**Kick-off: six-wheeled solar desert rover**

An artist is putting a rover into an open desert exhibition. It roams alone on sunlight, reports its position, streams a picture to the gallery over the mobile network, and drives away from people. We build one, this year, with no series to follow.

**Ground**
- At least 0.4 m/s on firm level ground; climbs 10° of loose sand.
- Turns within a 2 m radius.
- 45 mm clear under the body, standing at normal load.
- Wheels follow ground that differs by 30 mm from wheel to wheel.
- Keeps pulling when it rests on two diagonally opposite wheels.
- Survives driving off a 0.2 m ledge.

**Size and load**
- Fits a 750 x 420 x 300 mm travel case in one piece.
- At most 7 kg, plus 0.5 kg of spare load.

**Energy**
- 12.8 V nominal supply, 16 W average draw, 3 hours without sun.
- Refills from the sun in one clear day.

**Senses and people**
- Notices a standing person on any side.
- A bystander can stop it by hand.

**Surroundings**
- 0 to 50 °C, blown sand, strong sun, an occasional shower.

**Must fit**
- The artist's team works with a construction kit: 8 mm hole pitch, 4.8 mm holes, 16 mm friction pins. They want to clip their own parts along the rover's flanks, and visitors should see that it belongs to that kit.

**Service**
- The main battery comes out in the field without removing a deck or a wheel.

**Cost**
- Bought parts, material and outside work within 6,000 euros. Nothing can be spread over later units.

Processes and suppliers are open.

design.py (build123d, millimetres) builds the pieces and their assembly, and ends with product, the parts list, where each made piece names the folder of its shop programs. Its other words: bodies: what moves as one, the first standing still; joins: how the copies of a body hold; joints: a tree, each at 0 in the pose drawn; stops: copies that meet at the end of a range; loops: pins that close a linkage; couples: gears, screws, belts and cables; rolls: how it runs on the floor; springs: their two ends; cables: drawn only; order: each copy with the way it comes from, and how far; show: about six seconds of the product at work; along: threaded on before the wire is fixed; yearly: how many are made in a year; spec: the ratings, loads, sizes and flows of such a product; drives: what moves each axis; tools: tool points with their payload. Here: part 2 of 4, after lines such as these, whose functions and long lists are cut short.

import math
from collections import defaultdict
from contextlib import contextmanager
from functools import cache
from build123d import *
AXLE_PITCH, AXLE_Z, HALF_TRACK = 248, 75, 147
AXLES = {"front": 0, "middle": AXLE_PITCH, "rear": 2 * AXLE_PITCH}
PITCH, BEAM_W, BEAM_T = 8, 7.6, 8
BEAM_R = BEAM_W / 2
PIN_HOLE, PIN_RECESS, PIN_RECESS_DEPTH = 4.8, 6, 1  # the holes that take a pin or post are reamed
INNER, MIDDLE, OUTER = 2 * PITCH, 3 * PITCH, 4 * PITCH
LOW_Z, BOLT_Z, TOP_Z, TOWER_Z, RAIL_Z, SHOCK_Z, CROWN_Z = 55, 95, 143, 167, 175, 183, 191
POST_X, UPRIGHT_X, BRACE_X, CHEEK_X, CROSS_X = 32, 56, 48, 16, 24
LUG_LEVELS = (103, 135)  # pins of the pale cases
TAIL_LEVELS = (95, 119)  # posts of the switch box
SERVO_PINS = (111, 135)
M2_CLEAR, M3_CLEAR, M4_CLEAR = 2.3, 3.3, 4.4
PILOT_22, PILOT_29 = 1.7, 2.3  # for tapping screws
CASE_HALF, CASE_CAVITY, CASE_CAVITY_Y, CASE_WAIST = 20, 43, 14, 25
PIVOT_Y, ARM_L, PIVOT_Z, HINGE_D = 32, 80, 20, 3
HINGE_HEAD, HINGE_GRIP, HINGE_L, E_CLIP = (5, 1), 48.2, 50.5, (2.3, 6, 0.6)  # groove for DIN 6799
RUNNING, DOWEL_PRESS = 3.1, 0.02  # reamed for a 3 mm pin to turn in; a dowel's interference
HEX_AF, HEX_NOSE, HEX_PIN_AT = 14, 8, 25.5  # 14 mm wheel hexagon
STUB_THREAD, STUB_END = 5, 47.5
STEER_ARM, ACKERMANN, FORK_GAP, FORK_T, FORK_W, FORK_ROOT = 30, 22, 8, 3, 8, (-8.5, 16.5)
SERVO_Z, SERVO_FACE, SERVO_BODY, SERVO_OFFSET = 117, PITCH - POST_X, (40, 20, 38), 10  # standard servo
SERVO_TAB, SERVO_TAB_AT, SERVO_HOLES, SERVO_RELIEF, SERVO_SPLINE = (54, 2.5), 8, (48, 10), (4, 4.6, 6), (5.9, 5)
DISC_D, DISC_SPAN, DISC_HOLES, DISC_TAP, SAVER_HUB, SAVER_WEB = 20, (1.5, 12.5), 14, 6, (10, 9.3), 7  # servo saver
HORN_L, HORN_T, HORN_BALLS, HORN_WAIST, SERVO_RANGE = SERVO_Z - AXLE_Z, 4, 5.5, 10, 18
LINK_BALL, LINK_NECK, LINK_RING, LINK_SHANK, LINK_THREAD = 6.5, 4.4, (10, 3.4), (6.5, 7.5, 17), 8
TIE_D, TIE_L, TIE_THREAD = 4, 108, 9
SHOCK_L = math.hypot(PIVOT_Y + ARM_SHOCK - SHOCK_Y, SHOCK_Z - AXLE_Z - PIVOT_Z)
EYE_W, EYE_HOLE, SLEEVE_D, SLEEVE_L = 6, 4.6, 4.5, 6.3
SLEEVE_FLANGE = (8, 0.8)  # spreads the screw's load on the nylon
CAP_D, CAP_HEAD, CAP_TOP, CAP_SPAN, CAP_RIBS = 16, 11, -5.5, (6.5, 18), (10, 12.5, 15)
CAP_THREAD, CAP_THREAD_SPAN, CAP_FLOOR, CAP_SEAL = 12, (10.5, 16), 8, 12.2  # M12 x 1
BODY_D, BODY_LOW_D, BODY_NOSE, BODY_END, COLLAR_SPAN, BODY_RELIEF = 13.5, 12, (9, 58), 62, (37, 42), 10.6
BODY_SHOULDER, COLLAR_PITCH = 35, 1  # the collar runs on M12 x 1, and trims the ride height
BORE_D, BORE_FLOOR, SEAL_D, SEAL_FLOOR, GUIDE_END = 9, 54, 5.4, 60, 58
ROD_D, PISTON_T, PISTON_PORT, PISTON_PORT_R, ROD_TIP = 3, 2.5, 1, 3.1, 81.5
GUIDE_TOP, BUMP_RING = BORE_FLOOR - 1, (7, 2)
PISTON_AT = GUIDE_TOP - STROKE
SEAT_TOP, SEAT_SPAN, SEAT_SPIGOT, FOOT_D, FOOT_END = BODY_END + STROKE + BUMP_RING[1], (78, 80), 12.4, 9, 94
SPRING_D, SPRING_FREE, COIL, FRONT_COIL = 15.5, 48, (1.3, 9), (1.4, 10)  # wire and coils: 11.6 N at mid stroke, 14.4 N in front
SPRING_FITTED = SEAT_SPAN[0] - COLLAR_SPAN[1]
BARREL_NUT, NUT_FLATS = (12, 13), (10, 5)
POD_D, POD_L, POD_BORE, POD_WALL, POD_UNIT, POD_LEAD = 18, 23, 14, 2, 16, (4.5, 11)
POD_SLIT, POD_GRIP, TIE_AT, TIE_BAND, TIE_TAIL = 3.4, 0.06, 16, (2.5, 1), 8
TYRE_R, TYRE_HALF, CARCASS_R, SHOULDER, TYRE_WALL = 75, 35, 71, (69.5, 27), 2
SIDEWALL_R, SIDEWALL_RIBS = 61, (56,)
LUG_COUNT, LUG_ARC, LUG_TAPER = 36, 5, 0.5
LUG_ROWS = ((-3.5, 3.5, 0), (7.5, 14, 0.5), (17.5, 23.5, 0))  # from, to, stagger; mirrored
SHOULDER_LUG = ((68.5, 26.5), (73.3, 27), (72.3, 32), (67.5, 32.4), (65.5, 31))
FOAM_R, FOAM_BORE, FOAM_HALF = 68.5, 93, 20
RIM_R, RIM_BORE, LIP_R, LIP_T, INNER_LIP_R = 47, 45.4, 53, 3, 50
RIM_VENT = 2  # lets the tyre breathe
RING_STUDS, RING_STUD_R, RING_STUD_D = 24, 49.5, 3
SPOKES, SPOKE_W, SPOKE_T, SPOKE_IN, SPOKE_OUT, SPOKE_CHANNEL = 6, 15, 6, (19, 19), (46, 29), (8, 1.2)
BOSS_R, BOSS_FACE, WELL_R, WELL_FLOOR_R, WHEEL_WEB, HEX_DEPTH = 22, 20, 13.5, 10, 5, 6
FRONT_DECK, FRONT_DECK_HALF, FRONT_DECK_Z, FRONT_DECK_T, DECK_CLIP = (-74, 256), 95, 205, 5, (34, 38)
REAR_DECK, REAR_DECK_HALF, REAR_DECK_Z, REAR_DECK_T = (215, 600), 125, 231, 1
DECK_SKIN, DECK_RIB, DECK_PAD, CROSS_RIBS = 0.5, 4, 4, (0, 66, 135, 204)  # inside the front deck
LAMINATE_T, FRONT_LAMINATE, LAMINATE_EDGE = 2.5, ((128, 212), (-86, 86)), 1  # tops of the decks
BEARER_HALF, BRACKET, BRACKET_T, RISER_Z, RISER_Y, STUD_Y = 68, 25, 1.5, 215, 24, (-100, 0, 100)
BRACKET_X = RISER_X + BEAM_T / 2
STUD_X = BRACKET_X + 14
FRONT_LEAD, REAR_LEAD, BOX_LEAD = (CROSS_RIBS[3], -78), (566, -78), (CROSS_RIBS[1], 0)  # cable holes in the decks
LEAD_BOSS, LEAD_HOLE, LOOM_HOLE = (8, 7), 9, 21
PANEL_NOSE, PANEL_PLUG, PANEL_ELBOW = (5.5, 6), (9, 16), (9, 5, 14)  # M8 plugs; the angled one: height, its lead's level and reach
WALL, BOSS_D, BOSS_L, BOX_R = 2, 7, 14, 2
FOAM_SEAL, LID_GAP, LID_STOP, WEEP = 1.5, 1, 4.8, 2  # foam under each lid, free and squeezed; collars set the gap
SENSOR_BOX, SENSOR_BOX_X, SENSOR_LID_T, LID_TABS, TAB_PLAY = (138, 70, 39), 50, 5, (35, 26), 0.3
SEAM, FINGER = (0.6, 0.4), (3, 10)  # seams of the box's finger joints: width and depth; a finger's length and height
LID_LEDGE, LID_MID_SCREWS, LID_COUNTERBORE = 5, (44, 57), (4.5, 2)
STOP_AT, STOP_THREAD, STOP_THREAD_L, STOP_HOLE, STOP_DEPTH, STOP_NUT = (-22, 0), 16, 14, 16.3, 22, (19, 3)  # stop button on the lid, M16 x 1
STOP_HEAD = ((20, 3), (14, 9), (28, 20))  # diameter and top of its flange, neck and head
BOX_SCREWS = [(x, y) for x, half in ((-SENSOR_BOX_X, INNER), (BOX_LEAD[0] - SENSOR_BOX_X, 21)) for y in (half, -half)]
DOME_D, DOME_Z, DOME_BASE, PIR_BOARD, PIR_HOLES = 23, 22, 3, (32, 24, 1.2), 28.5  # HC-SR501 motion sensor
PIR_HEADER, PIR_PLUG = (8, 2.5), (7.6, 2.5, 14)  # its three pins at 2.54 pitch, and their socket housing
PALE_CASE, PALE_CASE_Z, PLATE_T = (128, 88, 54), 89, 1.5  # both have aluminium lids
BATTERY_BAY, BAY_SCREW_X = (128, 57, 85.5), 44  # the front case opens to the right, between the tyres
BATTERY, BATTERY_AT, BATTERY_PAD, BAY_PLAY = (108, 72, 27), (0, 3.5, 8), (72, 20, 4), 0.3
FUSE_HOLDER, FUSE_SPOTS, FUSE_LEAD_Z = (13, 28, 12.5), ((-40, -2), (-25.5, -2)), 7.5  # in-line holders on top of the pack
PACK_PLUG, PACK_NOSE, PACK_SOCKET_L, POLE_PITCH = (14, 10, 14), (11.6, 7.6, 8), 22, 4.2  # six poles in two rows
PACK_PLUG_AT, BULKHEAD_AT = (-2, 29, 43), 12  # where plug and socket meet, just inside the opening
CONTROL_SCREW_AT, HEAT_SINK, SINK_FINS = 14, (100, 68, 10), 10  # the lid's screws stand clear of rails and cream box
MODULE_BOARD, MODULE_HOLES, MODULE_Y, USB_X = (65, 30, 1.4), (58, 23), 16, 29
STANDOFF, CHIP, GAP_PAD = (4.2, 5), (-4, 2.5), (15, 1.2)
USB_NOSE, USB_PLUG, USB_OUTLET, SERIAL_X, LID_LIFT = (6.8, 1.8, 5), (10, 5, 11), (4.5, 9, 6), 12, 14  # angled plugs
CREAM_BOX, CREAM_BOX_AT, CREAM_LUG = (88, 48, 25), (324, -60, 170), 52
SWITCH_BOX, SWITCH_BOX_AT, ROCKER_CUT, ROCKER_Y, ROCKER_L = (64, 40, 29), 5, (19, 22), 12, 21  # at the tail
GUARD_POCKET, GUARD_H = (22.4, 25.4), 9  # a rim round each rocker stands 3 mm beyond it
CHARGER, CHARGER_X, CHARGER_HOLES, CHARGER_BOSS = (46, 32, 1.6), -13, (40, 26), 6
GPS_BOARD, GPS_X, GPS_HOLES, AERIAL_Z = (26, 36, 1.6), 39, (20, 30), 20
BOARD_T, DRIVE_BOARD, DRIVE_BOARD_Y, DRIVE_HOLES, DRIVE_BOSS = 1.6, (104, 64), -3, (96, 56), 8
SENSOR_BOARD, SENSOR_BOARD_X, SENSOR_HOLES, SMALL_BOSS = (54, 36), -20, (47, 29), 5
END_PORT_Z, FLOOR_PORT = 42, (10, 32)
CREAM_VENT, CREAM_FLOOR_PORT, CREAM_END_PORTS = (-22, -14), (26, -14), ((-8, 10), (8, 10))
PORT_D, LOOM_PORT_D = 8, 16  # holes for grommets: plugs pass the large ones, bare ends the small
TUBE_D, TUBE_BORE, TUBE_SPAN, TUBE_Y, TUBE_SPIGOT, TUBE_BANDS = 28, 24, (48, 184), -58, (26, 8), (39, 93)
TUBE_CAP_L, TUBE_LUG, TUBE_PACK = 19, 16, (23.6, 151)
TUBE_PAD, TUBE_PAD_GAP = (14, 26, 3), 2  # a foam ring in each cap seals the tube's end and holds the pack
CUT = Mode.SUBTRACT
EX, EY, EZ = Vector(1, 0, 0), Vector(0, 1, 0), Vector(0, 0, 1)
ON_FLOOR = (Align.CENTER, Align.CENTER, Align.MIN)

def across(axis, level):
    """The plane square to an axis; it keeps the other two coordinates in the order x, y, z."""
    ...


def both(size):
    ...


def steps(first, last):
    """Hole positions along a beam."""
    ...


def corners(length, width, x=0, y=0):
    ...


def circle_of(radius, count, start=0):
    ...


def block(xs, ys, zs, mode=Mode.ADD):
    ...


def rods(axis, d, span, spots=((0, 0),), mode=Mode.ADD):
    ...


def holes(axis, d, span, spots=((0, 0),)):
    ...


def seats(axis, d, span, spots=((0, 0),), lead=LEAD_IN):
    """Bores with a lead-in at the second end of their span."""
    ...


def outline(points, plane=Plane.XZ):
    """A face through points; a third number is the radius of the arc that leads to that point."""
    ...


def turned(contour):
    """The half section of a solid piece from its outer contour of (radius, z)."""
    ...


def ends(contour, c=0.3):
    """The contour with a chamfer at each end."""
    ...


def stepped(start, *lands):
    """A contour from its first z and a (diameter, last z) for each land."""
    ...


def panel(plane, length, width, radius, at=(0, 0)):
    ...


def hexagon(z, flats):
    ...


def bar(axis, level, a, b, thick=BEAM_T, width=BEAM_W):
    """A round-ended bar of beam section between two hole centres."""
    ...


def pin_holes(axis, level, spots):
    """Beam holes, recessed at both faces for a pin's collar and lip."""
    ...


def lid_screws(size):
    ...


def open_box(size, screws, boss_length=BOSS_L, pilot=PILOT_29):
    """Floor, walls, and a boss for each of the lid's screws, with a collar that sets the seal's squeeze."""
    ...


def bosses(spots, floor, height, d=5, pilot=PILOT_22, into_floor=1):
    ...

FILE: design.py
# ---------------------------------------------------------------- steering
SERVO_SCREWS, SERVO_END = corners(*SERVO_HOLES, SERVO_OFFSET), SERVO_OFFSET - SERVO_BODY[0] / 2


@cache
def make_servo():
    """The shaft is the z axis, the gear cover's face is z = 0."""
    length, width, height = SERVO_BODY
    with BuildPart() as servo:
        extrude(panel(Plane.XY, length, width, 2, (SERVO_OFFSET, 0)), -height)
        extrude(panel(across("z", -SERVO_TAB_AT), SERVO_TAB[0], width - 1, 2, (SERVO_OFFSET, 0)), -SERVO_TAB[1])
        rods("z", 10, (0, 1))
        block((SERVO_END - SERVO_RELIEF[0], SERVO_END), both(SERVO_RELIEF[1] / 2), (2 - height, 2 - height + SERVO_RELIEF[2]))  # the lead's strain relief
        holes("z", 6, (-6, 1))
        holes("z", 3.6, (-height, 0), SERVO_SCREWS)
    return servo.part


@cache
def make_servo_shaft():
    d, top = SERVO_SPLINE
    with BuildPart() as shaft:
        rods("z", d, (-5.9, top))
        holes("z", 3, (top - 8, top))
    return shaft.part


@cache
def make_saver_hub():
    """The half of the servo saver that sits on the servo's 25-tooth spline, which is drawn plain"""
    d, top = SAVER_HUB
    with BuildPart() as hub:
        rods("z", d, (DISC_SPAN[0], top))
        holes("z", SERVO_SPLINE[0], (0, SERVO_SPLINE[1]))
        holes("z", M3_CLEAR, (0, top))
        holes("z", BOSS_D - 0.8, (SAVER_WEB, top))
    return hub.part


@cache
def make_saver_disc():
    """The half that a cam and spring hold to the hub, until a knock on a wheel overcomes them."""
    d, top = SAVER_HUB
    with BuildPart() as disc:
        rods("z", DISC_D, DISC_SPAN)
        holes("z", d + 0.1, (0, top + 0.1))
        holes("z", BOSS_D - 0.8, DISC_SPAN)
        holes("z", 3, (DISC_SPAN[1] - DISC_TAP, DISC_SPAN[1]), [(x, 0) for x in both(DISC_HOLES / 2)])
    return disc.part


@cache
def make_servo_mount():
    """Cheeks pinned to the posts and two bridges for the servo's tabs; the origin lies on the servo's face and shaft."""
    length, width, _ = SERVO_BODY
    low, high = SERVO_OFFSET - length / 2 - 0.2, SERVO_OFFSET + length / 2 + 0.2
    foot, cheek_top, tab = BOLT_Z + BEAM_R + 0.2 - SERVO_Z, TOP_Z - BEAM_R - 0.2 - SERVO_Z, SERVO_TAB_AT + SERVO_TAB[1]
    with BuildPart() as mount:
        for y in both(INNER):
            block((-PITCH - BEAM_R, tab + PITCH), (y - BEAM_T / 2, y + BEAM_T / 2), (foot, cheek_top))
            pin_holes("y", y, [(-PITCH, z - SERVO_Z) for z in steps(*SERVO_PINS)])
        block((tab, tab + 2 * PITCH), both(INNER - BEAM_T / 2 - 0.2), (foot, high + BEAM_W))
        block((tab, tab + PITCH), both(INNER), (foot, cheek_top))
        block((0, SERVO_BODY[2]), both(width / 2 + 0.2), (low, high), CUT)
        block((0, SERVO_BODY[2]), both(SERVO_RELIEF[1] / 2 + 0.3), (low - SERVO_RELIEF[0] - 0.2, high), CUT)  # lets the lead through
        seats("x", PILOT_29, (tab + 2 * PITCH, tab), [(y, z) for z, y in SERVO_SCREWS])
    return mount.part


HORN_HEAD = DISC_HOLES / 2 + 5
HORN = [(HORN_HEAD, -HORN_WAIST / 2), (HORN_L - 12, -HORN_WAIST / 2), (HORN_L - 4, -HORN_BALLS - 4.5), (HORN_L + 4.5, -HORN_BALLS - 4.5),
        (HORN_L + 4.5, HORN_BALLS + 4.5), (HORN_L - 4, HORN_BALLS + 4.5), (HORN_L - 12, HORN_WAIST / 2), (HORN_HEAD, HORN_WAIST / 2),
        (0, 8), (-HORN_HEAD, HORN_WAIST / 2), (-HORN_HEAD, -HORN_WAIST / 2), (0, -8)]
HORN_CORNER = 2


@cache
def make_steering_arm():
    with BuildPart() as arm:
        with BuildSketch() as sketch:
            Polygon(*HORN, align=None)
            fillet(sketch.vertices(), HORN_CORNER)
        extrude(amount=HORN_T)
        holes("z", M3_CLEAR, (0, HORN_T), [(x, 0) for x in both(DISC_HOLES / 2)])
        holes("z", 3, (0, HORN_T), [(HORN_L, y) for y in both(HORN_BALLS)])
    return arm.part


@cache
def make_link_ball():
    with BuildPart() as ball:
        Sphere(LINK_BALL / 2)
        rods("z", LINK_NECK, both(FORK_GAP / 2))
        holes("z", 3.05, both(FORK_GAP))
    return ball.part


@cache
def make_link_socket():
    shank, neck, end = LINK_SHANK
    with BuildPart() as socket:
        rods("z", LINK_RING[0], both(LINK_RING[1] / 2))
        block((0, neck), both(shank / 2 - 0.5), both(LINK_RING[1] / 2))
        rods("x", shank, (neck, end))
        Sphere(LINK_BALL / 2 + 0.03, mode=CUT)
        holes("x", TIE_D, (end - LINK_THREAD, end))
    return socket.part


TIE_ROD = ends(stepped(0, (TIE_D, TIE_L)))


@cache
def make_tie_rod():
    with BuildPart() as rod:
        revolve(turned(TIE_ROD), Axis.Z)
    return rod.part


# ---------------------------------------------------------------- dampers
SHOCK_CAP = [(2, CAP_TOP), (CAP_HEAD / 2, CAP_TOP + 3.5, -3.5), (CAP_HEAD / 2, CAP_SPAN[0]), (CAP_D / 2 - 1.5, CAP_SPAN[0]),
             (CAP_D / 2, CAP_SPAN[0] + 1.5), (CAP_D / 2, CAP_SPAN[1] - 0.3), (CAP_D / 2 - 0.3, CAP_SPAN[1])]
CAP_GROOVE = (CAP_D - 1, 1)
SHOCK_BODY = ends(stepped(CAP_THREAD_SPAN[0], (CAP_THREAD, CAP_THREAD_SPAN[1]), (BODY_RELIEF, CAP_SPAN[1]), (BODY_D, BODY_SHOULDER),
                          (BODY_RELIEF, COLLAR_SPAN[0]), (BODY_LOW_D, BODY_NOSE[1]), (BODY_NOSE[0], BODY_END)), 0.6)
SHOCK_FOOT = [(SEAT_SPIGOT / 2 - 0.5, SEAT_TOP), (SEAT_SPIGOT / 2, SEAT_TOP + 0.5), (SEAT_SPIGOT / 2, SEAT_SPAN[0]), (CAP_D / 2, SEAT_SPAN[0]),
              (CAP_D / 2, SEAT_SPAN[1]), (FOOT_D / 2, SEAT_SPAN[1] + 2), (FOOT_D / 2, FOOT_END - 2), (FOOT_D / 2 - 2, FOOT_END, -2)]
FOOT_FLATS, FOOT_TAP, FOOT_DRILL = SEAT_SPAN[1] + 2, ROD_TIP + 1, ROD_TIP + 3
ROD_TOP = PISTON_AT - PISTON_T - 3
SHOCK_ROD = ends(stepped(ROD_TOP, (2, PISTON_AT), (ROD_D, ROD_TIP)), 0.25)
PISTON = ends(stepped(PISTON_AT - PISTON_T, (BORE_D - 0.1, PISTON_AT)), 0.2)
PISTON_PORTS = circle_of(PISTON_PORT_R, 2)
ROD_GUIDE = ends(stepped(GUIDE_TOP, (BORE_D - 0.6, BORE_FLOOR), (SEAL_D - 0.04, GUIDE_END)), 0.3)
SLEEVE_END = SLEEVE_L + SLEEVE_FLANGE[1]
SLEEVE = ends(stepped(0, (SLEEVE_D, SLEEVE_L), (SLEEVE_FLANGE[0], SLEEVE_END)), 0.2)
COLLAR = ends(stepped(COLLAR_SPAN[0], (CAP_D, COLLAR_SPAN[1])))
NUT_BARREL = ends(stepped(0, BARREL_NUT), 0.8)


def eye(z, span):
    """Two flats and the hole for a pivot sleeve."""
    for way in both(1):
        block((way * EYE_W / 2, way * CAP_D), both(CAP_D), span, CUT)
    holes("x", EYE_HOLE, both(EYE_W), [(0, z)])


@cache
def make_shock_cap():
    with BuildPart() as cap:
        revolve(turned(SHOCK_CAP), Axis.Z)
        for z in CAP_RIBS:
            revolve(outline([(CAP_GROOVE[0] / 2, z), (CAP_D, z), (CAP_D, z + CAP_GROOVE[1]), (CAP_GROOVE[0] / 2, z + CAP_GROOVE[1])]), Axis.Z, mode=CUT)
        eye(0, (CAP_TOP, CAP_SPAN[0]))
        seats("z", CAP_SEAL, (CAP_THREAD_SPAN[1], CAP_SPAN[1]), lead=0.3)
        holes("z", CAP_THREAD, (CAP_THREAD_SPAN[0] - 0.5, CAP_SPAN[1]))
        holes("z", CAP_THREAD - 1, (CAP_FLOOR, CAP_SPAN[1]))
    return cap.part


@cache
def make_shock_body():
    with BuildPart() as body:
        revolve(turned(SHOCK_BODY), Axis.Z)
        seats("z", BORE_D, (BORE_FLOOR, CAP_THREAD_SPAN[0]), lead=0.3)
        holes("z", SEAL_D, (BORE_FLOOR, SEAL_FLOOR))
        holes("z", ROD_D + 0.2, (SEAL_FLOOR, BODY_END))
    return body.part


@cache
def make_spring_collar():
    """Knurled; the spring's load keeps it set on its fine thread."""
    with BuildPart() as collar:
        revolve(turned(COLLAR), Axis.Z)
        holes("z", BODY_LOW_D, COLLAR_SPAN)
    return collar.part


@cache
def make_shock_foot():
    with BuildPart() as foot:
        revolve(turned(SHOCK_FOOT), Axis.Z)
        eye(SHOCK_L, (FOOT_FLATS, FOOT_END))
        holes("z", ROD_D, (SEAT_TOP, FOOT_TAP))
        holes("z", 2.5, (SEAT_TOP, FOOT_DRILL))
    return foot.part


@cache
def make_shock_rod():
    with BuildPart() as rod:
        revolve(turned(SHOCK_ROD), Axis.Z)
    return rod.part


@cache
def make_piston():
    span = (PISTON_AT - PISTON_T, PISTON_AT)
    with BuildPart() as piston:
        revolve(turned(PISTON), Axis.Z)
        holes("z", 2.1, span)
        holes("z", PISTON_PORT, span, PISTON_PORTS)
    return piston.part


@cache
def make_rod_guide():
    with BuildPart() as guide:
        revolve(turned(ROD_GUIDE), Axis.Z)
        holes("z", ROD_D + 0.05, (GUIDE_TOP, GUIDE_END))
    return guide.part


def coil(wire):
    with BuildPart() as spring:
        rods("z", SPRING_D, (0, SPRING_FITTED))
        holes("z", SPRING_D - 2 * wire, (0, SPRING_FITTED))
    return spring.part


@cache
def make_spring():
    return coil(COIL[0])


@cache
def make_front_spring():
    return coil(FRONT_COIL[0])


@cache
def make_bump_ring():
    with BuildPart() as bump:
        rods("z", BUMP_RING[0], (0, BUMP_RING[1]))
        holes("z", ROD_D - 0.1, (0, BUMP_RING[1]))
    return bump.part


@cache
def make_pivot_sleeve():
    with BuildPart() as sleeve:
        revolve(turned(SLEEVE), Axis.Z)
        holes("z", RUNNING, (0, SLEEVE_END))
    return sleeve.part


@cache
def make_barrel_nut():
    with BuildPart() as nut:
        revolve(turned(NUT_BARREL), Axis.Z)
        holes("z", 3, (0, BARREL_NUT[1]))
        for way in both(1):  # for a spanner
            block((way * NUT_FLATS[0] / 2, way * BARREL_NUT[0]), both(BARREL_NUT[0]), (BARREL_NUT[1] - NUT_FLATS[1], BARREL_NUT[1]), CUT)
    return nut.part


@cache
def make_pod():
    """Slit for the lead; a cable tie draws it shut on the camera or sensor."""
    with BuildPart() as pod:
        revolve(turned(ends(stepped(0, (POD_D, POD_L)), 0.6)), Axis.Z)
        holes("z", POD_BORE - 3, (POD_WALL, POD_L))
        seats("z", POD_BORE - POD_GRIP, (POD_L - POD_UNIT - 1, POD_L))
        holes("z", M3_CLEAR, (0, POD_WALL))
        holes("x", POD_LEAD[0], (0, POD_D), [(0, POD_LEAD[1])])
        block((0, POD_D), both(POD_SLIT / 2), (POD_LEAD[1], POD_L), CUT)
    return pod.part


@cache
def make_cable_tie():
    width, thick = TIE_BAND
    with BuildPart() as tie:
        rods("z", POD_D + 2 * thick, (0, width))
        block(both(2), (POD_D / 2, POD_D / 2 + 3.5), (-1, width + 1))
        block(both(thick / 2), (POD_D / 2, POD_D / 2 + 3.5 + TIE_TAIL), (0, width))
        holes("z", POD_D, (0, width))
    return tie.part


@cache
def make_pod_unit():
    """A 14 mm bullet camera or range sensor."""
    with BuildPart() as unit:
        rods("z", POD_BORE, (0, POD_UNIT))
        seats("z", 6, (POD_UNIT - 1.5, POD_UNIT), lead=1.4)
    return unit.part


# ---------------------------------------------------------------- wheels
def mirrored(half):
    """Half a contour that starts on z = 0, continued to the other side; it then runs from -z to +z."""
    radii = [p[2:] for p in half[:0:-1]]
    return [(*half[-1][:1], -half[-1][1]), *((p[0], -p[1], *r) for p, r in zip(half[-2::-1], radii)), *half[1:]]


CROWN_ARC, SHOULDER_ARC = 240, 9
BEAD_Z = TYRE_HALF - LIP_T
TYRE_SKIN = mirrored([(CARCASS_R, 0), (*SHOULDER, -CROWN_ARC), (SIDEWALL_R, TYRE_HALF - 0.5, -SHOULDER_ARC), (LIP_R + 1.5, TYRE_HALF - 0.5), (LIP_R + 0.2, BEAD_Z), (RIM_R, BEAD_Z)])
TYRE_LINING = mirrored([(CARCASS_R - TYRE_WALL, 0), (SHOULDER[0] - TYRE_WALL, SHOULDER[1] - 0.3, -CROWN_ARC), (SIDEWALL_R, TYRE_HALF - 0.5 - TYRE_WALL, -SHOULDER_ARC + TYRE_WALL),
                        (LIP_R + 3, TYRE_HALF - 0.5 - TYRE_WALL), (LIP_R + 1.5, BEAD_Z - TYRE_WALL), (RIM_R, BEAD_Z - TYRE_WALL)])


def tread():
    """Seven staggered rows of blocks."""
    top = lambda z: TYRE_R - max(abs(z) - LUG_ROWS[0][1], 0) ** 2 / (1.5 * CROWN_ARC)
    rows = [([(SHOULDER[0] - 0.6, a), (top(a), a + LUG_TAPER), (top(b), b - LUG_TAPER), (SHOULDER[0] - 0.6, b)], stagger) for a, b, stagger in LUG_ROWS] + [(SHOULDER_LUG, 0.5)]
    rows += [([(r, -z) for r, z in points], stagger) for points, stagger in rows[1:]]
    lugs = [(revolve(outline(list(points)), Axis.Z, LUG_ARC, mode=Mode.PRIVATE), stagger) for points, stagger in rows]
    return [lug.rotate(Axis.Z, (k + stagger) * 360 / LUG_COUNT - LUG_ARC / 2) for lug, stagger in lugs for k in range(LUG_COUNT)]


@cache
def make_tyre():
    with BuildPart() as tyre:
        revolve(outline(TYRE_SKIN), Axis.Z)
        for r in SIDEWALL_RIBS:
            for way in both(1):
                revolve(outline([(r - 0.7, way * (TYRE_HALF - 0.5)), (r + 0.7, way * (TYRE_HALF - 0.5)), (r + 0.3, way * TYRE_HALF), (r - 0.3, way * TYRE_HALF)]), Axis.Z)
        add(tread())
        revolve(outline(TYRE_LINING), Axis.Z, mode=CUT)
    return tyre.part


@cache
def make_foam_insert():
    with BuildPart() as foam:
        rods("z", 2 * FOAM_R, both(FOAM_HALF))
        holes("z", FOAM_BORE, both(FOAM_HALF))
    return foam.part


@cache
def make_wheel():
    (r0, z0), (r1, z1) = SPOKE_IN, SPOKE_OUT
    with BuildPart() as wheel:
        revolve(outline([(RIM_BORE, -TYRE_HALF + 1), (INNER_LIP_R - 1, -TYRE_HALF + 1), (INNER_LIP_R, -BEAD_Z), (RIM_R, -BEAD_Z), (RIM_R, BEAD_Z), (LIP_R, BEAD_Z), (LIP_R, TYRE_HALF - 0.8),
                         (LIP_R - 0.8, TYRE_HALF), (RIM_BORE + 1, TYRE_HALF), (RIM_BORE, TYRE_HALF - 1)]), Axis.Z)
        spoke = extrude(outline([(r0 - 3, z0 - 1.1), (r1, z1), (r1, z1 - SPOKE_T), (r0 - 3, z0 - SPOKE_T - 4)]), SPOKE_W / 2, both=True, mode=Mode.PRIVATE)
        slope, (width, depth) = (z1 - z0) / (r1 - r0), SPOKE_CHANNEL
        channel = extrude(outline([(r, z0 + slope * (r - r0) + dz) for r, dz in ((BOSS_R + 2, -depth), (RIM_BORE - 3, -depth), (RIM_BORE - 3, 2), (BOSS_R + 2, 2))]), width / 2, both=True, mode=Mode.PRIVATE)
        with PolarLocations(0, SPOKES):
            add(spoke)
            add(channel, mode=CUT)
        revolve(turned([(HEX_AF - 2, -HEX_DEPTH), (HEX_AF - 1, 0), (WELL_R + 4, BOSS_FACE - 11), (BOSS_R, BOSS_FACE - 7), (BOSS_R, BOSS_FACE - 1.5), (BOSS_R - 2, BOSS_FACE + 1, -3)]), Axis.Z)
        revolve(turned([(WELL_FLOOR_R, WHEEL_WEB), (WELL_R - 0.5, BOSS_FACE - 1), (WELL_R + 1, BOSS_FACE + 1, 2.5)]), Axis.Z, mode=CUT)
        extrude(hexagon(0, HEX_AF + 0.2), -HEX_DEPTH, mode=CUT)
        with Locations((0, 0, -HEX_DEPTH)):
            Cone(HEX_AF / 2 + 1.6, HEX_AF / 2, 1.6, align=ON_FLOOR, mode=CUT)
        holes("z", STUB_THREAD + 0.3, (0, WHEEL_WEB))
        holes("x", RIM_VENT, (RIM_BORE - 1, RIM_R + 1), [(0, -FOAM_HALF - 2 * RIM_VENT)])
        studs = circle_of(RING_STUD_R, RING_STUDS, 7.5)  # the ring's mock bolt heads
        holes("z", RING_STUD_D + 0.8, (TYRE_HALF - 1, TYRE_HALF), studs)
        rods("z", RING_STUD_D - 0.8, (TYRE_HALF - 1, TYRE_HALF - 0.1), studs)
    return wheel.part


# ---------------------------------------------------------------- decks
FRONT_OUTLINE = [(FRONT_DECK[1], -FRONT_DECK_HALF), (FRONT_DECK[1], FRONT_DECK_HALF), (FRONT_DECK[0] + DECK_CLIP[0], FRONT_DECK_HALF), (FRONT_DECK[0], FRONT_DECK_HALF - DECK_CLIP[1]),
                 (FRONT_DECK[0], DECK_CLIP[1] - FRONT_DECK_HALF), (FRONT_DECK[0] + DECK_CLIP[0], -FRONT_DECK_HALF)]
FRONT_DECK_HOLES = {M3_CLEAR: [*((SENSOR_BOX_X + x, y) for x, y in BOX_SCREWS), *((AXLE_PITCH, y) for y in both(INNER))], LEAD_HOLE: [FRONT_LEAD], LOOM_HOLE: [BOX_LEAD]}
STUDS = [(AXLES[axle] + STUD_X, y) for axle in ("middle", "rear") for y in STUD_Y]
REAR_SIZE, REAR_MIDDLE = (REAR_DECK[1] - REAR_DECK[0], 2 * REAR_DECK_HALF), sum(REAR_DECK) / 2
DECK_CORNER = 2
CORE_T = FRONT_DECK_T - 2 * DECK_SKIN


def front_outline(inset=0):
    with BuildSketch() as sketch:
        Polygon(*FRONT_OUTLINE, align=None)
        if inset:
            offset(amount=-inset, kind=Kind.INTERSECTION)
        else:
            fillet(sketch.vertices(), DECK_CORNER)
    return sketch.sketch


def front_plate(thick):
    extrude(front_outline(), thick, EZ)
    for d, spots in FRONT_DECK_HOLES.items():
        holes("z", d, (0, thick), spots)


@cache
def make_front_deck():
    """One of two aluminium skins, bonded to the core with epoxy."""
    with BuildPart() as skin:
        front_plate(DECK_SKIN)
    return skin.part


@cache
def make_deck_core():
    """A rim, ribs, and a pad round every hole"""
    with BuildPart() as core:
        front_plate(CORE_T)
        with BuildSketch() as windows:
            add(front_outline(DECK_RIB))
            with Locations([(x, 0) for x in CROSS_RIBS]):
                Rectangle(DECK_RIB, 2 * FRONT_DECK_HALF, mode=CUT)
            with Locations([(sum(FRONT_DECK) / 2, y) for y in both(INNER)]):
                Rectangle(FRONT_DECK[1] - FRONT_DECK[0], DECK_RIB, mode=CUT)
            for d, spots in FRONT_DECK_HOLES.items():
                with Locations(spots):
                    Rectangle(d + 2 * DECK_PAD, d + 2 * DECK_PAD, mode=CUT)
        extrude(windows.sketch, CORE_T, EZ, mode=CUT)
    return core.part


@cache
def make_rear_deck():
    with BuildPart() as deck:
        extrude(panel(Plane.XY, *REAR_SIZE, DECK_CORNER, (REAR_MIDDLE, 0)), REAR_DECK_T)
        holes("z", 3, (0, REAR_DECK_T), STUDS)
        holes("z", LEAD_HOLE, (0, REAR_DECK_T), [REAR_LEAD])
    return deck.part


BRACKET_BOLTS = [(y, RISER_Z - REAR_DECK_Z) for y in both(RISER_Y)]

BRACKET_STUDS = [(STUD_X - BRACKET_X, y) for y in STUD_Y]


@cache
def make_deck_bracket():
    """Stock angle; its heel is the y axis."""
    with BuildPart() as angle:
        extrude(outline([(0, 0), (BRACKET, 0), (BRACKET, -BRACKET_T), (BRACKET_T, -BRACKET_T), (BRACKET_T, -BRACKET), (0, -BRACKET)]), REAR_DECK_HALF, both=True)
        holes("x", 4.5, (0, BRACKET_T), BRACKET_BOLTS)
        holes("z", 3.6, (-BRACKET_T, 0), BRACKET_STUDS)
    return angle.part


def laminate(length, width, columns, rows, lead):
    """Cells under film, parted by shallow lines, and a potted socket underneath."""
    with BuildPart() as sheet:
        extrude(panel(Plane.XY, length, width, 1), LAMINATE_T)
        rods("z", LEAD_BOSS[0], (-LEAD_BOSS[1], 0), [lead])
        holes("z", PANEL_NOSE[0], (-LEAD_BOSS[1], PANEL_NOSE[1] - LEAD_BOSS[1]), [lead])
        for k in range(1, columns):
            x = length * (k / columns - 0.5)
            block((x - 0.8, x + 0.8), both(width / 2), (LAMINATE_T - 0.3, LAMINATE_T), CUT)
        for k in range(1, rows):
            y = width * (k / rows - 0.5)
            block(both(length / 2), (y - 0.8, y + 0.8), (LAMINATE_T - 0.3, LAMINATE_T), CUT)
    return sheet.part


@cache
def make_rear_laminate():
    return laminate(*(size - 2 * LAMINATE_EDGE for size in REAR_SIZE), 9, 4, (REAR_LEAD[0] - REAR_MIDDLE, REAR_LEAD[1]))


@cache
def make_front_laminate():
    return laminate(*(b - a for a, b in FRONT_LAMINATE), 4, 9, (FRONT_LEAD[0] - sum(FRONT_LAMINATE[0]) / 2, FRONT_LEAD[1]))


# ---------------------------------------------------------------- boxes
DOME_WALLS = [(-EX, SENSOR_BOX[0] / 2), (EX, SENSOR_BOX[0] / 2), (-EY, SENSOR_BOX[1] / 2), (EY, SENSOR_BOX[1] / 2)]
SENSOR_SCREWS, GPS_SCREWS = corners(*SENSOR_HOLES, SENSOR_BOARD_X), corners(*GPS_HOLES, GPS_X)[:2]
DRIVE_SCREWS, CHARGER_SCREWS = corners(*DRIVE_HOLES, 0, DRIVE_BOARD_Y), corners(*CHARGER_HOLES, CHARGER_X)[2:]
BOX_PORT = (BOX_LEAD[0] - SENSOR_BOX_X, BOX_LEAD[1])
MID_SCREWS = corners(*LID_MID_SCREWS)
SENSOR_LID_SCREWS = lid_screws(SENSOR_BOX) + MID_SCREWS
TABS = corners(2 * LID_TABS[0], SENSOR_BOX[1] - WALL)
LID_X, LID_Y = lid_screws(PALE_CASE)[1]
CONTROL_SCREWS = corners(2 * LID_X, 2 * CONTROL_SCREW_AT) + [(CONTROL_SCREW_AT, y) for y in both(LID_Y)]
MODULE_SCREWS = {piece: corners(*MODULE_HOLES, 0, y) for piece, y in zip(("Modem", "Computer"), both(MODULE_Y))}
STANDOFFS = [p for spots in MODULE_SCREWS.values() for p in spots]
BAY = Plane((0, -PALE_CASE[1] / 2, BATTERY_BAY[1] / 2), -EX, EY)
BAY_SCREWS = [(x, y) for x in (0, *both(BAY_SCREW_X)) for y in both(lid_screws(BATTERY_BAY)[1][1])]
TAIL_LUGS = [(z - sum(TAIL_LEVELS) / 2, -SWITCH_BOX_AT) for z in TAIL_LEVELS]


def finger_seams():
    """The lines of a finger joint at each corner; the box is printed in one piece"""
    (length, width, height), (line, depth), (finger, step) = SENSOR_BOX, SEAM, FINGER
    x, y = length / 2 - finger, width / 2 - finger
    with BuildPart() as seams:
        for i, k in corners(2, 2):
            block((i * (x - line), i * x), (k * y, k * width), (step, height - step))
            for z, end in ((step, 0), (height - step, height)):
                block((i * x, i * length), (k * (y - line), k * y), (end, z))
                block((i * (x - line), i * length), (k * (y - line), k * width), (z - line / 2, z + line / 2))
        extrude(panel(Plane.XY, length - 2 * depth, width - 2 * depth, BOX_R - depth), height, mode=CUT)
    return seams.part


@cache
def make_sensor_box():
    """Two tabs on each long wall rise into the lid; the gasket lies on a ledge inside them."""
    length, width, height = SENSOR_BOX
    with BuildPart() as box:
        open_box(SENSOR_BOX, SENSOR_LID_SCREWS, LID_LEDGE + WALL + 4, PILOT_22)
        with BuildSketch(across("z", height)):
            Rectangle(length - WALL, width - WALL)
            Rectangle(length - 2 * LID_LEDGE, width - 2 * LID_LEDGE, mode=CUT)
            with Locations(SENSOR_LID_SCREWS):
                Circle(LID_STOP / 2, mode=CUT)
        extrude(amount=-WALL)
        for x, y in TABS:
            block((x - LID_TABS[1] / 2, x + LID_TABS[1] / 2), (y - WALL / 2, y + WALL / 2), (height, height + LID_GAP + SENSOR_LID_T))
        add(finger_seams(), mode=CUT)
        for axis, inside in (("x", length / 2 - WALL), ("y", width / 2 - WALL)):
            for level in both(inside - DOME_BASE / 2):  # a frame for each sensor's board, round its lens's square base
                extrude(panel(across(axis, level), PIR_BOARD[0] + 2, PIR_BOARD[1] + 3, 2, (0, DOME_Z)), DOME_BASE / 2, both=True)
                extrude(panel(across(axis, level), DOME_D + 0.8, DOME_D + 0.8, 0.3, (0, DOME_Z)), DOME_BASE / 2, both=True, mode=CUT)
            holes(axis, DOME_D + 0.5, both(length), [(0, DOME_Z)])
            holes(axis, M2_CLEAR, both(length), [(u, DOME_Z) for u in both(PIR_HOLES / 2)])
        bosses(SENSOR_SCREWS + GPS_SCREWS, WALL, SMALL_BOSS)
        holes("z", M3_CLEAR, (0, WALL), BOX_SCREWS)
        holes("z", LOOM_PORT_D, (0, WALL), [BOX_PORT])
    return box.part


def notched_outline():
    """The sensor box's outline, with room for its tabs."""
    with BuildSketch() as sketch:
        RectangleRounded(*SENSOR_BOX[:2], BOX_R)
        with Locations([(x, math.copysign(SENSOR_BOX[1] / 2, y)) for x, y in TABS]):
            RectangleRounded(LID_TABS[1] + 2 * TAB_PLAY, 2 * (WALL + TAB_PLAY), TAB_PLAY, mode=CUT)
    return sketch.sketch


@cache
def make_lid_gasket():
    with BuildPart() as gasket:
        extrude(notched_outline(), FOAM_SEAL)
        with BuildSketch():
            Rectangle(*(side - 2 * LID_LEDGE for side in SENSOR_BOX[:2]))
            with Locations(SENSOR_LID_SCREWS):
                Rectangle(BOSS_D + 2, BOSS_D + 2, mode=CUT)
        extrude(amount=FOAM_SEAL, mode=CUT)
        holes("z", LID_STOP + 0.2, (0, FOAM_SEAL), SENSOR_LID_SCREWS)
    return gasket.part


@cache
def make_sensor_lid():
    """Clear; its screws' heads lie under its top."""
    d, depth = LID_COUNTERBORE
    with BuildPart() as lid:
        extrude(notched_outline(), SENSOR_LID_T)
        holes("z", M2_CLEAR + 0.2, (0, SENSOR_LID_T), SENSOR_LID_SCREWS)
        holes("z", d, (SENSOR_LID_T - depth, SENSOR_LID_T), SENSOR_LID_SCREWS)
        holes("z", STOP_HOLE, (0, SENSOR_LID_T), [STOP_AT])
    return lid.part


CASE_LUGS = [(x, z - PALE_CASE_Z) for x in both(AXLE_PITCH / 2 - UPRIGHT_X) for z in LUG_LEVELS]


def case_lugs():
    """Two lengths of beam at each end of a pale case, by which it is pinned between the uprights."""
    for (x, low), (_, high) in (CASE_LUGS[:2], CASE_LUGS[2:]):
        for y in both(INNER):
            bar("y", y, (x, low), (x, high))
            block((math.copysign(PALE_CASE[0] / 2 - 1, x), x), (y - BEAM_T / 2, y + BEAM_T / 2), (low - BEAM_R, high + BEAM_R))
            pin_holes("y", y, [(x, z) for z in steps(low, high)])


def battery_bay():
    with BuildPart() as bay:
        open_box(BATTERY_BAY, BAY_SCREWS)
    return bay.part


@cache
def make_battery_case():
    """The pack slides in from the right, on two rails and under four ledges, up to two stops.
    A bulkhead hangs from the ceiling, by the opening, and carries the socket for the pack's plug"""
    (length, width, height), (_, middle, low) = BATTERY, BATTERY_AT
    left, end, top = 1 - PALE_CASE[1] / 2, PALE_CASE[0] / 2 - 1, low + height + BAY_PLAY
    with BuildPart() as case:
        add(BAY * battery_bay())
        case_lugs()
        for way in both(1):
            rail = (way * (BAY_SCREW_X - 1), way * (BAY_SCREW_X + 1))
            block(rail, (left, BATTERY_BAY[2] - BOSS_L - PALE_CASE[1] / 2), (1, low))
            block(rail, (left, middle - width / 2), (1, low + height / 2))
            for ys in ((left, -INNER), (INNER, middle + width / 2 - 4)):
                block((way * (length / 2 - 6), way * end), ys, (top, top + WALL))
                block((way * (length / 2 + BAY_PLAY), way * end), ys, (low + WALL, low + 2 * WALL))
        (x, y, z), (wide, high, _) = PACK_PLUG_AT, PACK_PLUG
        wall = (x + BULKHEAD_AT, x + BULKHEAD_AT + WALL)
        block(wall, (y - wide / 2 - 3, y + wide / 2 + 3), (z - high / 2 - WALL - 0.2, BATTERY_BAY[1] - 1))
        block(wall, (y - wide / 2 - 0.1, y + wide / 2 + 0.1), (z - high / 2 - 0.1, z + high / 2 + 0.1), CUT)
        holes("x", LOOM_PORT_D, (0, PALE_CASE[0] / 2), [(0, END_PORT_Z)])
        holes("z", WEEP, (0, WALL), [(0, -INNER)])
    return case.part


@cache
def make_control_case():
    with BuildPart() as case:
        open_box(PALE_CASE, CONTROL_SCREWS)
        case_lugs()
        bosses(DRIVE_SCREWS, WALL, DRIVE_BOSS, BOSS_D, PILOT_29)
        holes("x", LOOM_PORT_D, both(PALE_CASE[0] / 2), [(0, END_PORT_Z)])
        holes("z", LOOM_PORT_D, (0, WALL), [FLOOR_PORT])
        holes("z", WEEP, (0, WALL), [(0, -INNER)])
    return case.part


@cache
def make_case_lid():
    """Computer and modem hang under it, and lose their 4.5 W through it, away from the battery"""
    with BuildPart() as lid:
        extrude(panel(Plane.XY, *PALE_CASE[:2], BOX_R), PLATE_T)
        holes("z", M3_CLEAR, (0, PLATE_T), CONTROL_SCREWS)
        holes("z", STANDOFF[0], (0, PLATE_T), STANDOFFS)
    return lid.part


@cache
def make_battery_cover():
    with BuildPart() as cover:
        extrude(panel(Plane.XY, *BATTERY_BAY[:2], BOX_R), PLATE_T)
        holes("z", M3_CLEAR, (0, PLATE_T), BAY_SCREWS)
    return cover.part


def plain_lid(size):
    extrude(panel(Plane.XY, *size[:2], BOX_R), WALL)
    holes("z", M3_CLEAR, (0, WALL), lid_screws(size))
    length, width = (side - 2 * WALL - 0.4 for side in size[:2])
    for way in both(1):  # tongues that locate it
        block(both(length / 2 - BOSS_D - 1), (way * (width / 2 - 1.5), way * width / 2), (-LID_GAP - 1.5, 0))
        block((way * (length / 2 - 1.5), way * length / 2), both(width / 2 - BOSS_D - 1), (-LID_GAP - 1.5, 0))


def foam_seal(size):
    with BuildPart() as seal:
        extrude(panel(Plane.XY, *size[:2], BOX_R), FOAM_SEAL)
        extrude(panel(Plane.XY, size[0] - 2 * WALL, size[1] - 2 * WALL, 1), FOAM_SEAL, mode=CUT)
    return seal.part


@cache
def make_case_seal():
    return foam_seal(PALE_CASE)


@cache
def make_battery_seal():
    return foam_seal(BATTERY_BAY)


@cache
def make_cream_seal():
    return foam_seal(CREAM_BOX)


@cache
def make_switch_seal():
    return foam_seal(SWITCH_BOX)


@cache
def make_battery_pad():
    return plain_block(*BATTERY_PAD, 3)


CREAM_RAIL, CREAM_LUG_HOLES = -OUTER - CREAM_BOX_AT[1], [(x, RAIL_Z - CREAM_BOX_AT[2]) for x in both(CREAM_LUG)]


@cache
def make_cream_box():
    """A pin at the front of its lug, and a post at the rear, hold it to the upper rail."""
    with BuildPart() as box:
        open_box(CREAM_BOX, lid_screws(CREAM_BOX))
        bar("y", CREAM_RAIL, *CREAM_LUG_HOLES)
        pin_holes("y", CREAM_RAIL, CREAM_LUG_HOLES[:1])
        holes("y", PIN_HOLE, (CREAM_RAIL - BEAM_T / 2, CREAM_RAIL + BEAM_T / 2), CREAM_LUG_HOLES[1:])
        bosses(CHARGER_SCREWS, WALL, CHARGER_BOSS)
        holes("z", PORT_D, (0, WALL), [CREAM_VENT, CREAM_FLOOR_PORT])
        holes("x", PORT_D, (0, CREAM_BOX[0] / 2), CREAM_END_PORTS)
    return box.part


@cache
def make_cream_lid():
    with BuildPart() as lid:
        plain_lid(CREAM_BOX)
    return lid.part


@cache
def make_switch_box():
    """Its lugs stand on either side of the end frame, on two posts through the last uprights"""
    with BuildPart() as box:
        open_box(SWITCH_BOX, lid_screws(SWITCH_BOX))
        for way in both(1):
            span = (way * (BEAM_T / 2 + 0.2), way * CASE_HALF)
            rods("x", BEAM_W, span, TAIL_LUGS)
            for y, z in TAIL_LUGS:
                block(span, (y - BEAM_R, y + BEAM_R), (z, 0))
        holes("x", PIN_HOLE, both(CASE_HALF), TAIL_LUGS)
        holes("z", PORT_D, (0, WALL), [(x, 0) for x in both(ROCKER_Y)])
    return box.part


@cache
def make_switch_lid():
    """Each rocker lies in a pocket of the guard, which meets what the rover backs into"""
    length, width = GUARD_POCKET
    with BuildPart() as lid:
        plain_lid(SWITCH_BOX)
        extrude(panel(across("z", WALL), 2 * ROCKER_Y + length + 2 * WALL, width + 2 * WALL, 3.3), GUARD_H)
        for x in both(ROCKER_Y):
            extrude(panel(across("z", WALL), length, width, 1.3, (x, 0)), GUARD_H, mode=CUT)
            block((x - ROCKER_CUT[0] / 2, x + ROCKER_CUT[0] / 2), both(ROCKER_CUT[1] / 2), (0, WALL), CUT)
    return lid.part


TUBE_L = TUBE_SPAN[1] - TUBE_SPAN[0]
TUBE = ends(stepped(-TUBE_SPIGOT[1], (TUBE_SPIGOT[0], 0), (TUBE_D, TUBE_L), (TUBE_SPIGOT[0], TUBE_L + TUBE_SPIGOT[1])))
TUBE_BAND = (TUBE_D - 0.8, 3)


@cache
def make_silver_tube():
    with BuildPart() as tube:
        revolve(turned(TUBE), Axis.Z)
        for z in TUBE_BANDS:
            revolve(outline([(TUBE_BAND[0] / 2, z), (TUBE_D, z), (TUBE_D, z + TUBE_BAND[1]), (TUBE_BAND[0] / 2, z + TUBE_BAND[1])]), Axis.Z, mode=CUT)
        holes("z", TUBE_BORE, (-TUBE_SPIGOT[1], TUBE_L + TUBE_SPIGOT[1]))
    return tube.part


def tube_cap():
    """A socket for the tube, on a stalk that a pin and a post hold to the upper rail."""
    rail = -OUTER - TUBE_Y
    revolve(turned([(TUBE_D / 2 + 0.3, 0), (TUBE_D / 2 + 0.3, TUBE_CAP_L - 1.5), (TUBE_D / 2 - 1.2, TUBE_CAP_L, -1.5)]), Axis.Z)
    bar("y", rail, (0, TUBE_LUG - PITCH), (0, TUBE_LUG + PITCH))
    block(both(BEAM_R - 0.5), (0, rail), (TUBE_LUG - 4, TUBE_LUG + 2.5))
    pin_holes("y", rail, [(0, TUBE_LUG + z) for z in both(PITCH)])
    seats("z", TUBE_SPIGOT[0] + 0.3, (TUBE_SPIGOT[1] + TUBE_PAD_GAP, 0), lead=0.3)
    holes("z", TUBE_PAD[0] + 2, (0, TUBE_CAP_L - WALL))


@cache
def make_front_tube_cap():
    with BuildPart() as cap:
        tube_cap()
    return cap.part


@cache
def make_rear_tube_cap():
    with BuildPart() as cap:
        tube_cap()
        holes("z", PORT_D, (0, TUBE_CAP_L))  # for a grommet
    return cap.part


@cache
def make_tube_pad():
    with BuildPart() as pad:
        rods("z", TUBE_PAD[1], (0, TUBE_PAD[2]))
        holes("z", TUBE_PAD[0], (0, TUBE_PAD[2]))
    return pad.part


def bare_board(size, spots, hole):
    with BuildPart() as board:
        extrude(panel(Plane.XY, *size, 2), BOARD_T)
        holes("z", hole, (0, BOARD_T), spots)
    return board.part


@cache
def make_drive_board():
    return bare_board(DRIVE_BOARD, corners(*DRIVE_HOLES), 3.2)


@cache
def make_sensor_board():
    return bare_board(SENSOR_BOARD, corners(*SENSOR_HOLES), 2.7)


# ---------------------------------------------------------------- other bought parts
def module(size, spots, *chips, usb=()):
    """A bought circuit board with its larger parts: (x, y, length, width, height) each, underneath if the height is negative."""
    with BuildPart() as board:
        extrude(panel(Plane.XY, *size[:2], 2), size[2])
        holes("z", 2.7, (0, size[2]), spots)
        for x, y, length, width, height in chips:
            block((x - length / 2, x + length / 2), (y - width / 2, y + width / 2), (size[2], size[2] + height) if height > 0 else (height, 0))
        for way in usb:  # a socket's mouth at that end
            block((way * (size[0] / 2 - USB_NOSE[2]), way * size[0] / 2), both(USB_NOSE[0] / 2), (-2 - USB_NOSE[1] / 2, -2 + USB_NOSE[1] / 2), CUT)
    return board.part


@cache
def make_computer():
    """Under it are a USB host socket at each end, and a side-entry socket for supply and serial line."""
    return module(MODULE_BOARD, corners(*MODULE_HOLES), (CHIP[0], 0, 15, 15, CHIP[1]), (16, 0, 12, 12, 1.5), *((x, 0, 7, 8, -4) for x in both(USB_X)), (SERIAL_X, 0, 4, 10, -4), usb=both(1))


@cache
def make_modem():
    """Under it are its USB socket and the aerial's."""
    return module(MODULE_BOARD, corners(*MODULE_HOLES), (CHIP[0], 0, 24, 24, CHIP[1]), (17, 0, 13, 14, 2), (USB_X, 0, 7, 8, -4), (-USB_X, 0, 7, 3, -4), usb=[1])


@cache
def make_usb_plug():
    """z = 0 is the socket's mouth; the lead leaves toward +x."""
    d, reach, level = USB_OUTLET
    with BuildPart() as plug:
        extrude(panel(Plane.XY, *USB_PLUG[:2], 1), USB_PLUG[2])
        block(both(USB_NOSE[0] / 2), both(USB_NOSE[1] / 2), (-USB_NOSE[2], 0))
        rods("x", d, (0, reach), [(0, level)])
    return plug.part


@cache
def make_panel_plug():
    """z = 0 is the socket's mouth."""
    with BuildPart() as plug:
        revolve(turned(ends(stepped(-PANEL_PLUG[1], (PANEL_NOSE[0], -PANEL_ELBOW[0]), (PANEL_PLUG[0], 0), PANEL_NOSE))), Axis.Z)
    return plug.part


@cache
def make_angled_panel_plug():
    """The lead leaves toward +x."""
    height, level, reach = PANEL_ELBOW
    with BuildPart() as plug:
        revolve(turned(ends(stepped(-height, (PANEL_PLUG[0], 0), PANEL_NOSE))), Axis.Z)
        rods("x", PANEL_NOSE[0], (0, reach), [(0, -level)])
    return plug.part


@cache
def make_gap_pad():
    return plain_block(GAP_PAD[0], *GAP_PAD, 1)


@cache
def make_heat_sink():
    length, width, height = HEAT_SINK
    with BuildPart() as sink:
        block(both(length / 2), both(width / 2), (0, PLATE_T))
        with GridLocations(1, (width - 1) / (SINK_FINS - 1), 1, SINK_FINS):
            Box(length, 1, height, align=ON_FLOOR)
    return sink.part


@cache
def make_charger():
    return module(CHARGER, corners(*CHARGER_HOLES), (-2, 3, 12, 12, 7), (-17, 0, 8, 15, 10), (17, 0, 8, 15, 10), (4, -10, 8, 8, 9))


@cache
def make_gps_receiver():
    return module(GPS_BOARD, corners(*GPS_HOLES), (0, 0, 24, 24, 6), (0, 15, 10, 4, 4))


@cache
def make_pir_board():
    length, width, thick = PIR_BOARD
    with BuildPart() as board:
        block(both(length / 2), both(width / 2), (-thick, 0))
        rods("z", 4, (-thick - 7, -thick), corners(length - 5, width - 5))
        block(both(5), both(2), (-thick - 1.6, -thick))
        block(both(PIR_PLUG[0] / 2), (width / 2 - PIR_PLUG[1], width / 2), (-thick - PIR_HEADER[1], -thick))
        with Locations((0, (width - PIR_PLUG[1]) / 2, -thick - PIR_HEADER[0] / 2)), GridLocations(2.54, 1, 3, 1):
            Box(0.64, 0.64, PIR_HEADER[0])
        block(both(7), (-width / 2, 6 - width / 2), (-thick - 5, -thick))
        holes("z", M2_CLEAR, (-thick, 0), [(x, 0) for x in both(PIR_HOLES / 2)])
    return board.part


@cache
def make_pir_plug():
    """z = 0 is the header's plastic strip."""
    with BuildPart() as plug:
        Box(*PIR_PLUG, align=ON_FLOOR)
        with GridLocations(2.54, 1, 3, 1):
            Box(0.64, 0.64, PIR_HEADER[0], align=ON_FLOOR, mode=CUT)
    return plug.part


@cache
def make_pir_dome():
    """The lens on its square base; z = 0 is the board's face."""
    r, top = DOME_D / 2, DOME_BASE + 1
    with BuildPart() as dome:
        block(both(r + 0.1), both(r + 0.1), (0, DOME_BASE))
        holes("z", DOME_D - 1.6, (0, DOME_BASE))
        revolve(outline([(r - 0.8, DOME_BASE), (r, DOME_BASE), (r, top), (0, r + top, -r), (0, r + top - 0.8), (r - 0.8, top, r - 0.8)]), Axis.Z)
    return dome.part


def plain_block(length, width, height, radius):
    with BuildPart() as unit:
        extrude(panel(Plane.XY, length, width, radius), height)
    return unit.part


@cache
def make_battery():
    return plain_block(*BATTERY, 3)


@cache
def make_aerial():
    return plain_block(36, 12, 0.8, 1)


@cache
def make_reserve_pack():
    with BuildPart() as pack:
        revolve(turned(ends(stepped(0, TUBE_PACK), 1)), Axis.Z)
    return pack.part


@cache
def make_fuse_holder():
    """Lies on its flat side, with a lead at each end and the fuse under a rubber cap."""
    width, length, height = FUSE_HOLDER
    with BuildPart() as holder:
        extrude(panel(Plane.XY, width, length, 2), height - 2)
        extrude(panel(Plane.XY, width - 2, length - 10, 2), height)
    return holder.part


def keyed_nose(mode):
    """One corner is cut off, so that the plug goes in one way only."""
    x, y, key = PACK_NOSE[0] / 2, PACK_NOSE[1] / 2, 2
    extrude(outline([(-x, -y), (x, -y), (x, y - key), (x - key, y), (-x, y)], Plane.XY), PACK_NOSE[2], EZ, mode=mode)


@cache
def make_pack_socket():
    """z = 0 is its mouth. A ramp takes the plug's latch; flange and two barbs hold it in the bulkhead."""
    x, y, back = PACK_PLUG[0] / 2, PACK_PLUG[1] / 2, BULKHEAD_AT + WALL
    with BuildPart() as socket:
        block(both(x), both(y), (0, PACK_SOCKET_L))
        block(both(x + 1.5), both(y), (BULKHEAD_AT - 1.5, BULKHEAD_AT))
        extrude(outline([(x, 1), (x + 0.8, 4), (x, 4)]), 2, both=True)
        for way in both(1):
            extrude(outline([(way * x, back), (way * (x + 0.6), back), (way * x, back + 5)]), 2, both=True)
        keyed_nose(CUT)
    return socket.part


@cache
def make_pack_plug():
    """Its latch faces the bay's opening."""
    x, y, length = PACK_PLUG[0] / 2, PACK_PLUG[1] / 2, PACK_PLUG[2]
    with BuildPart() as plug:
        block(both(x), both(y), (-length, 0))
        keyed_nose(Mode.ADD)
        extrude(outline([(x, -11), (x + 2.2, -11), (x + 2.2, 6.5), (x + 1, 6.5), (x + 0.2, 4.1), (x + 1, 4.1), (x + 1, -8), (x, -8)]), 2, both=True)
    return plug.part


@cache
def make_rocker_switch():
    """Two poles side by side; a spring barb at each end snaps behind the panel."""
    x, y = (side / 2 - 0.1 for side in ROCKER_CUT)
    with BuildPart() as switch:
        extrude(panel(Plane.XY, 2 * x + 3, 2 * y + 3, 1), 2)
        block(both(x), both(y), (6 - ROCKER_L, 0))
        for way in both(1):
            extrude(outline([(way * y, -WALL), (way * (y + 0.6), -WALL), (way * y, -WALL - 5)], Plane.YZ), 3, both=True)
        with Locations((0, 0, -ROCKER_L)), GridLocations(10, 7, 2, 2):
            Box(4.8, 0.8, 6, align=ON_FLOOR)
        extrude(outline([(-9, 2), (9, 2), (9, 6), (0, 3.6), (-9, 3.2)], Plane.YZ), 7.5, both=True)
    return switch.part


@cache
def make_stop_button():
    """Its flange bears on z = 0, the top of the lid."""
    with BuildPart() as button:
        revolve(turned(ends(stepped(-STOP_DEPTH, (STOP_THREAD - 1.5, -STOP_THREAD_L), (STOP_THREAD, 0), *STOP_HEAD), 1)), Axis.Z)
    return button.part


@cache
def grommet(hole, bored=True):
    r, lip = hole / 2, 1.5
    with BuildPart() as part:
        revolve(turned([(r + 0.5, -WALL - lip), (r + lip, -WALL), (r, -WALL), (r, 0), (r + lip, 0), (r + 0.5, lip)]), Axis.Z)
        holes("z", hole - 2, (-WALL - lip, lip if bored else 0))
    return part.part


@cache
def ring(bore, outside, width):
    with BuildPart() as part:
        rods("z", outside, (0, width))
        holes("z", bore, (0, width))
    return part.part


def inner_ring(bearing):
    return ring(bearing[0], bearing[3], bearing[2])


def outer_ring(bearing):
    return ring(bearing[3] + 0.4, bearing[1], bearing[2])


@cache
def o_ring(bore, cord):
    with BuildPart() as part:
        Torus((bore + cord) / 2, cord / 2)
    return part.part


@cache
def dowel(d, length):
    with BuildPart() as pin:
        revolve(turned(ends(stepped(0, (d, length)), d / 10)), Axis.Z)
    return pin.part


@cache
def make_hinge_pin():
    """Its head bears on z = 0."""
    groove, _, thick = E_CLIP
    with BuildPart() as pin:
        revolve(turned(ends(stepped(-HINGE_L, (HINGE_D, -HINGE_GRIP - thick - 0.05), (groove, -HINGE_GRIP), (HINGE_D, 0), HINGE_HEAD))), Axis.Z)
    return pin.part


@cache
def make_e_clip():
    groove, outside, thick = E_CLIP
    with BuildPart() as clip:
        rods("z", outside, (0, thick))
        holes("z", groove, (0, thick))
        block((0, outside), both(0.45 * groove), (0, thick), CUT)
    return clip.part


@cache
def screw(head, d, length):
    """A screw whose head bears on z = 0; a countersunk head and a set screw end there."""
    tip = 0.8 * d if head == "tapping" else 0.12 * d
    shank = [(0.1 * d if head == "tapping" else 0.38 * d, -length), (d / 2, tip - length)]
    contour, socket = {"button": ([(d / 2, 0), (0.95 * d, 0), (0.95 * d, 0.08 * d), (0.4 * d, 0.55 * d, -1.2 * d)], 0.62 * d),
                       "flange": ([(d / 2, 0), (1.15 * d, 0), (1.15 * d, 0.2 * d), (0.9 * d, 0.2 * d), (0.4 * d, 0.55 * d, -1.2 * d)], 0.62 * d),
                       "washers": ([(d / 2, 0), (1.5 * d, 0), (1.5 * d, 0.27 * d), (1.15 * d, 0.27 * d), (1.15 * d, 0.47 * d), (0.95 * d, 0.47 * d), (0.4 * d, 1.02 * d, -1.2 * d)], 0.62 * d),
                       "wafer": ([(d / 2, 0), (1.3 * d, 0), (1.3 * d, 0.2 * d), (1.18 * d, 0.32 * d)], 0.6 * d),
                       "pan": ([(d / 2, 0), (d, 0), (d, 0.35 * d), (0.6 * d, 0.8 * d, -0.7 * d)], 0.6 * d),
                       "tapping": ([(d / 2, 0), (0.95 * d, 0), (0.95 * d, 0.45 * d), (0.6 * d, 0.83 * d, -0.6 * d)], 0.6 * d),
                       "countersunk": ([(d / 2, -0.62 * d), (1.12 * d, 0)], 0.6 * d), "set": ([(d / 2, 0)], 0.5 * d)}[head]
    with BuildPart() as part:
        revolve(turned(shank + contour), Axis.Z)
        extrude(hexagon(contour[-1][1], socket), -0.4 * d, mode=CUT)
    return part.part


@cache
def nut(d, flats, height, collar=0, flange=0):
    with BuildPart() as part:
        extrude(hexagon(0, flats), height)
        if collar:
            rods("z", 0.94 * flats, (height, height + collar))
        if flange:
            rods("z", flange, (0, 0.9))
        holes("z", d, (0, height + collar))
    return part.part


# ---------------------------------------------------------------- where the copies stand, and how they go in
PLACES, BODIES = defaultdict(list), defaultdict(list, frame=[])
JOINS, JOINTS, LOOPS, COUPLES, STOPS, SPRINGS, DRIVES, WHEELS = ([] for _ in range(8))
ORDER = []
benches = [ORDER]
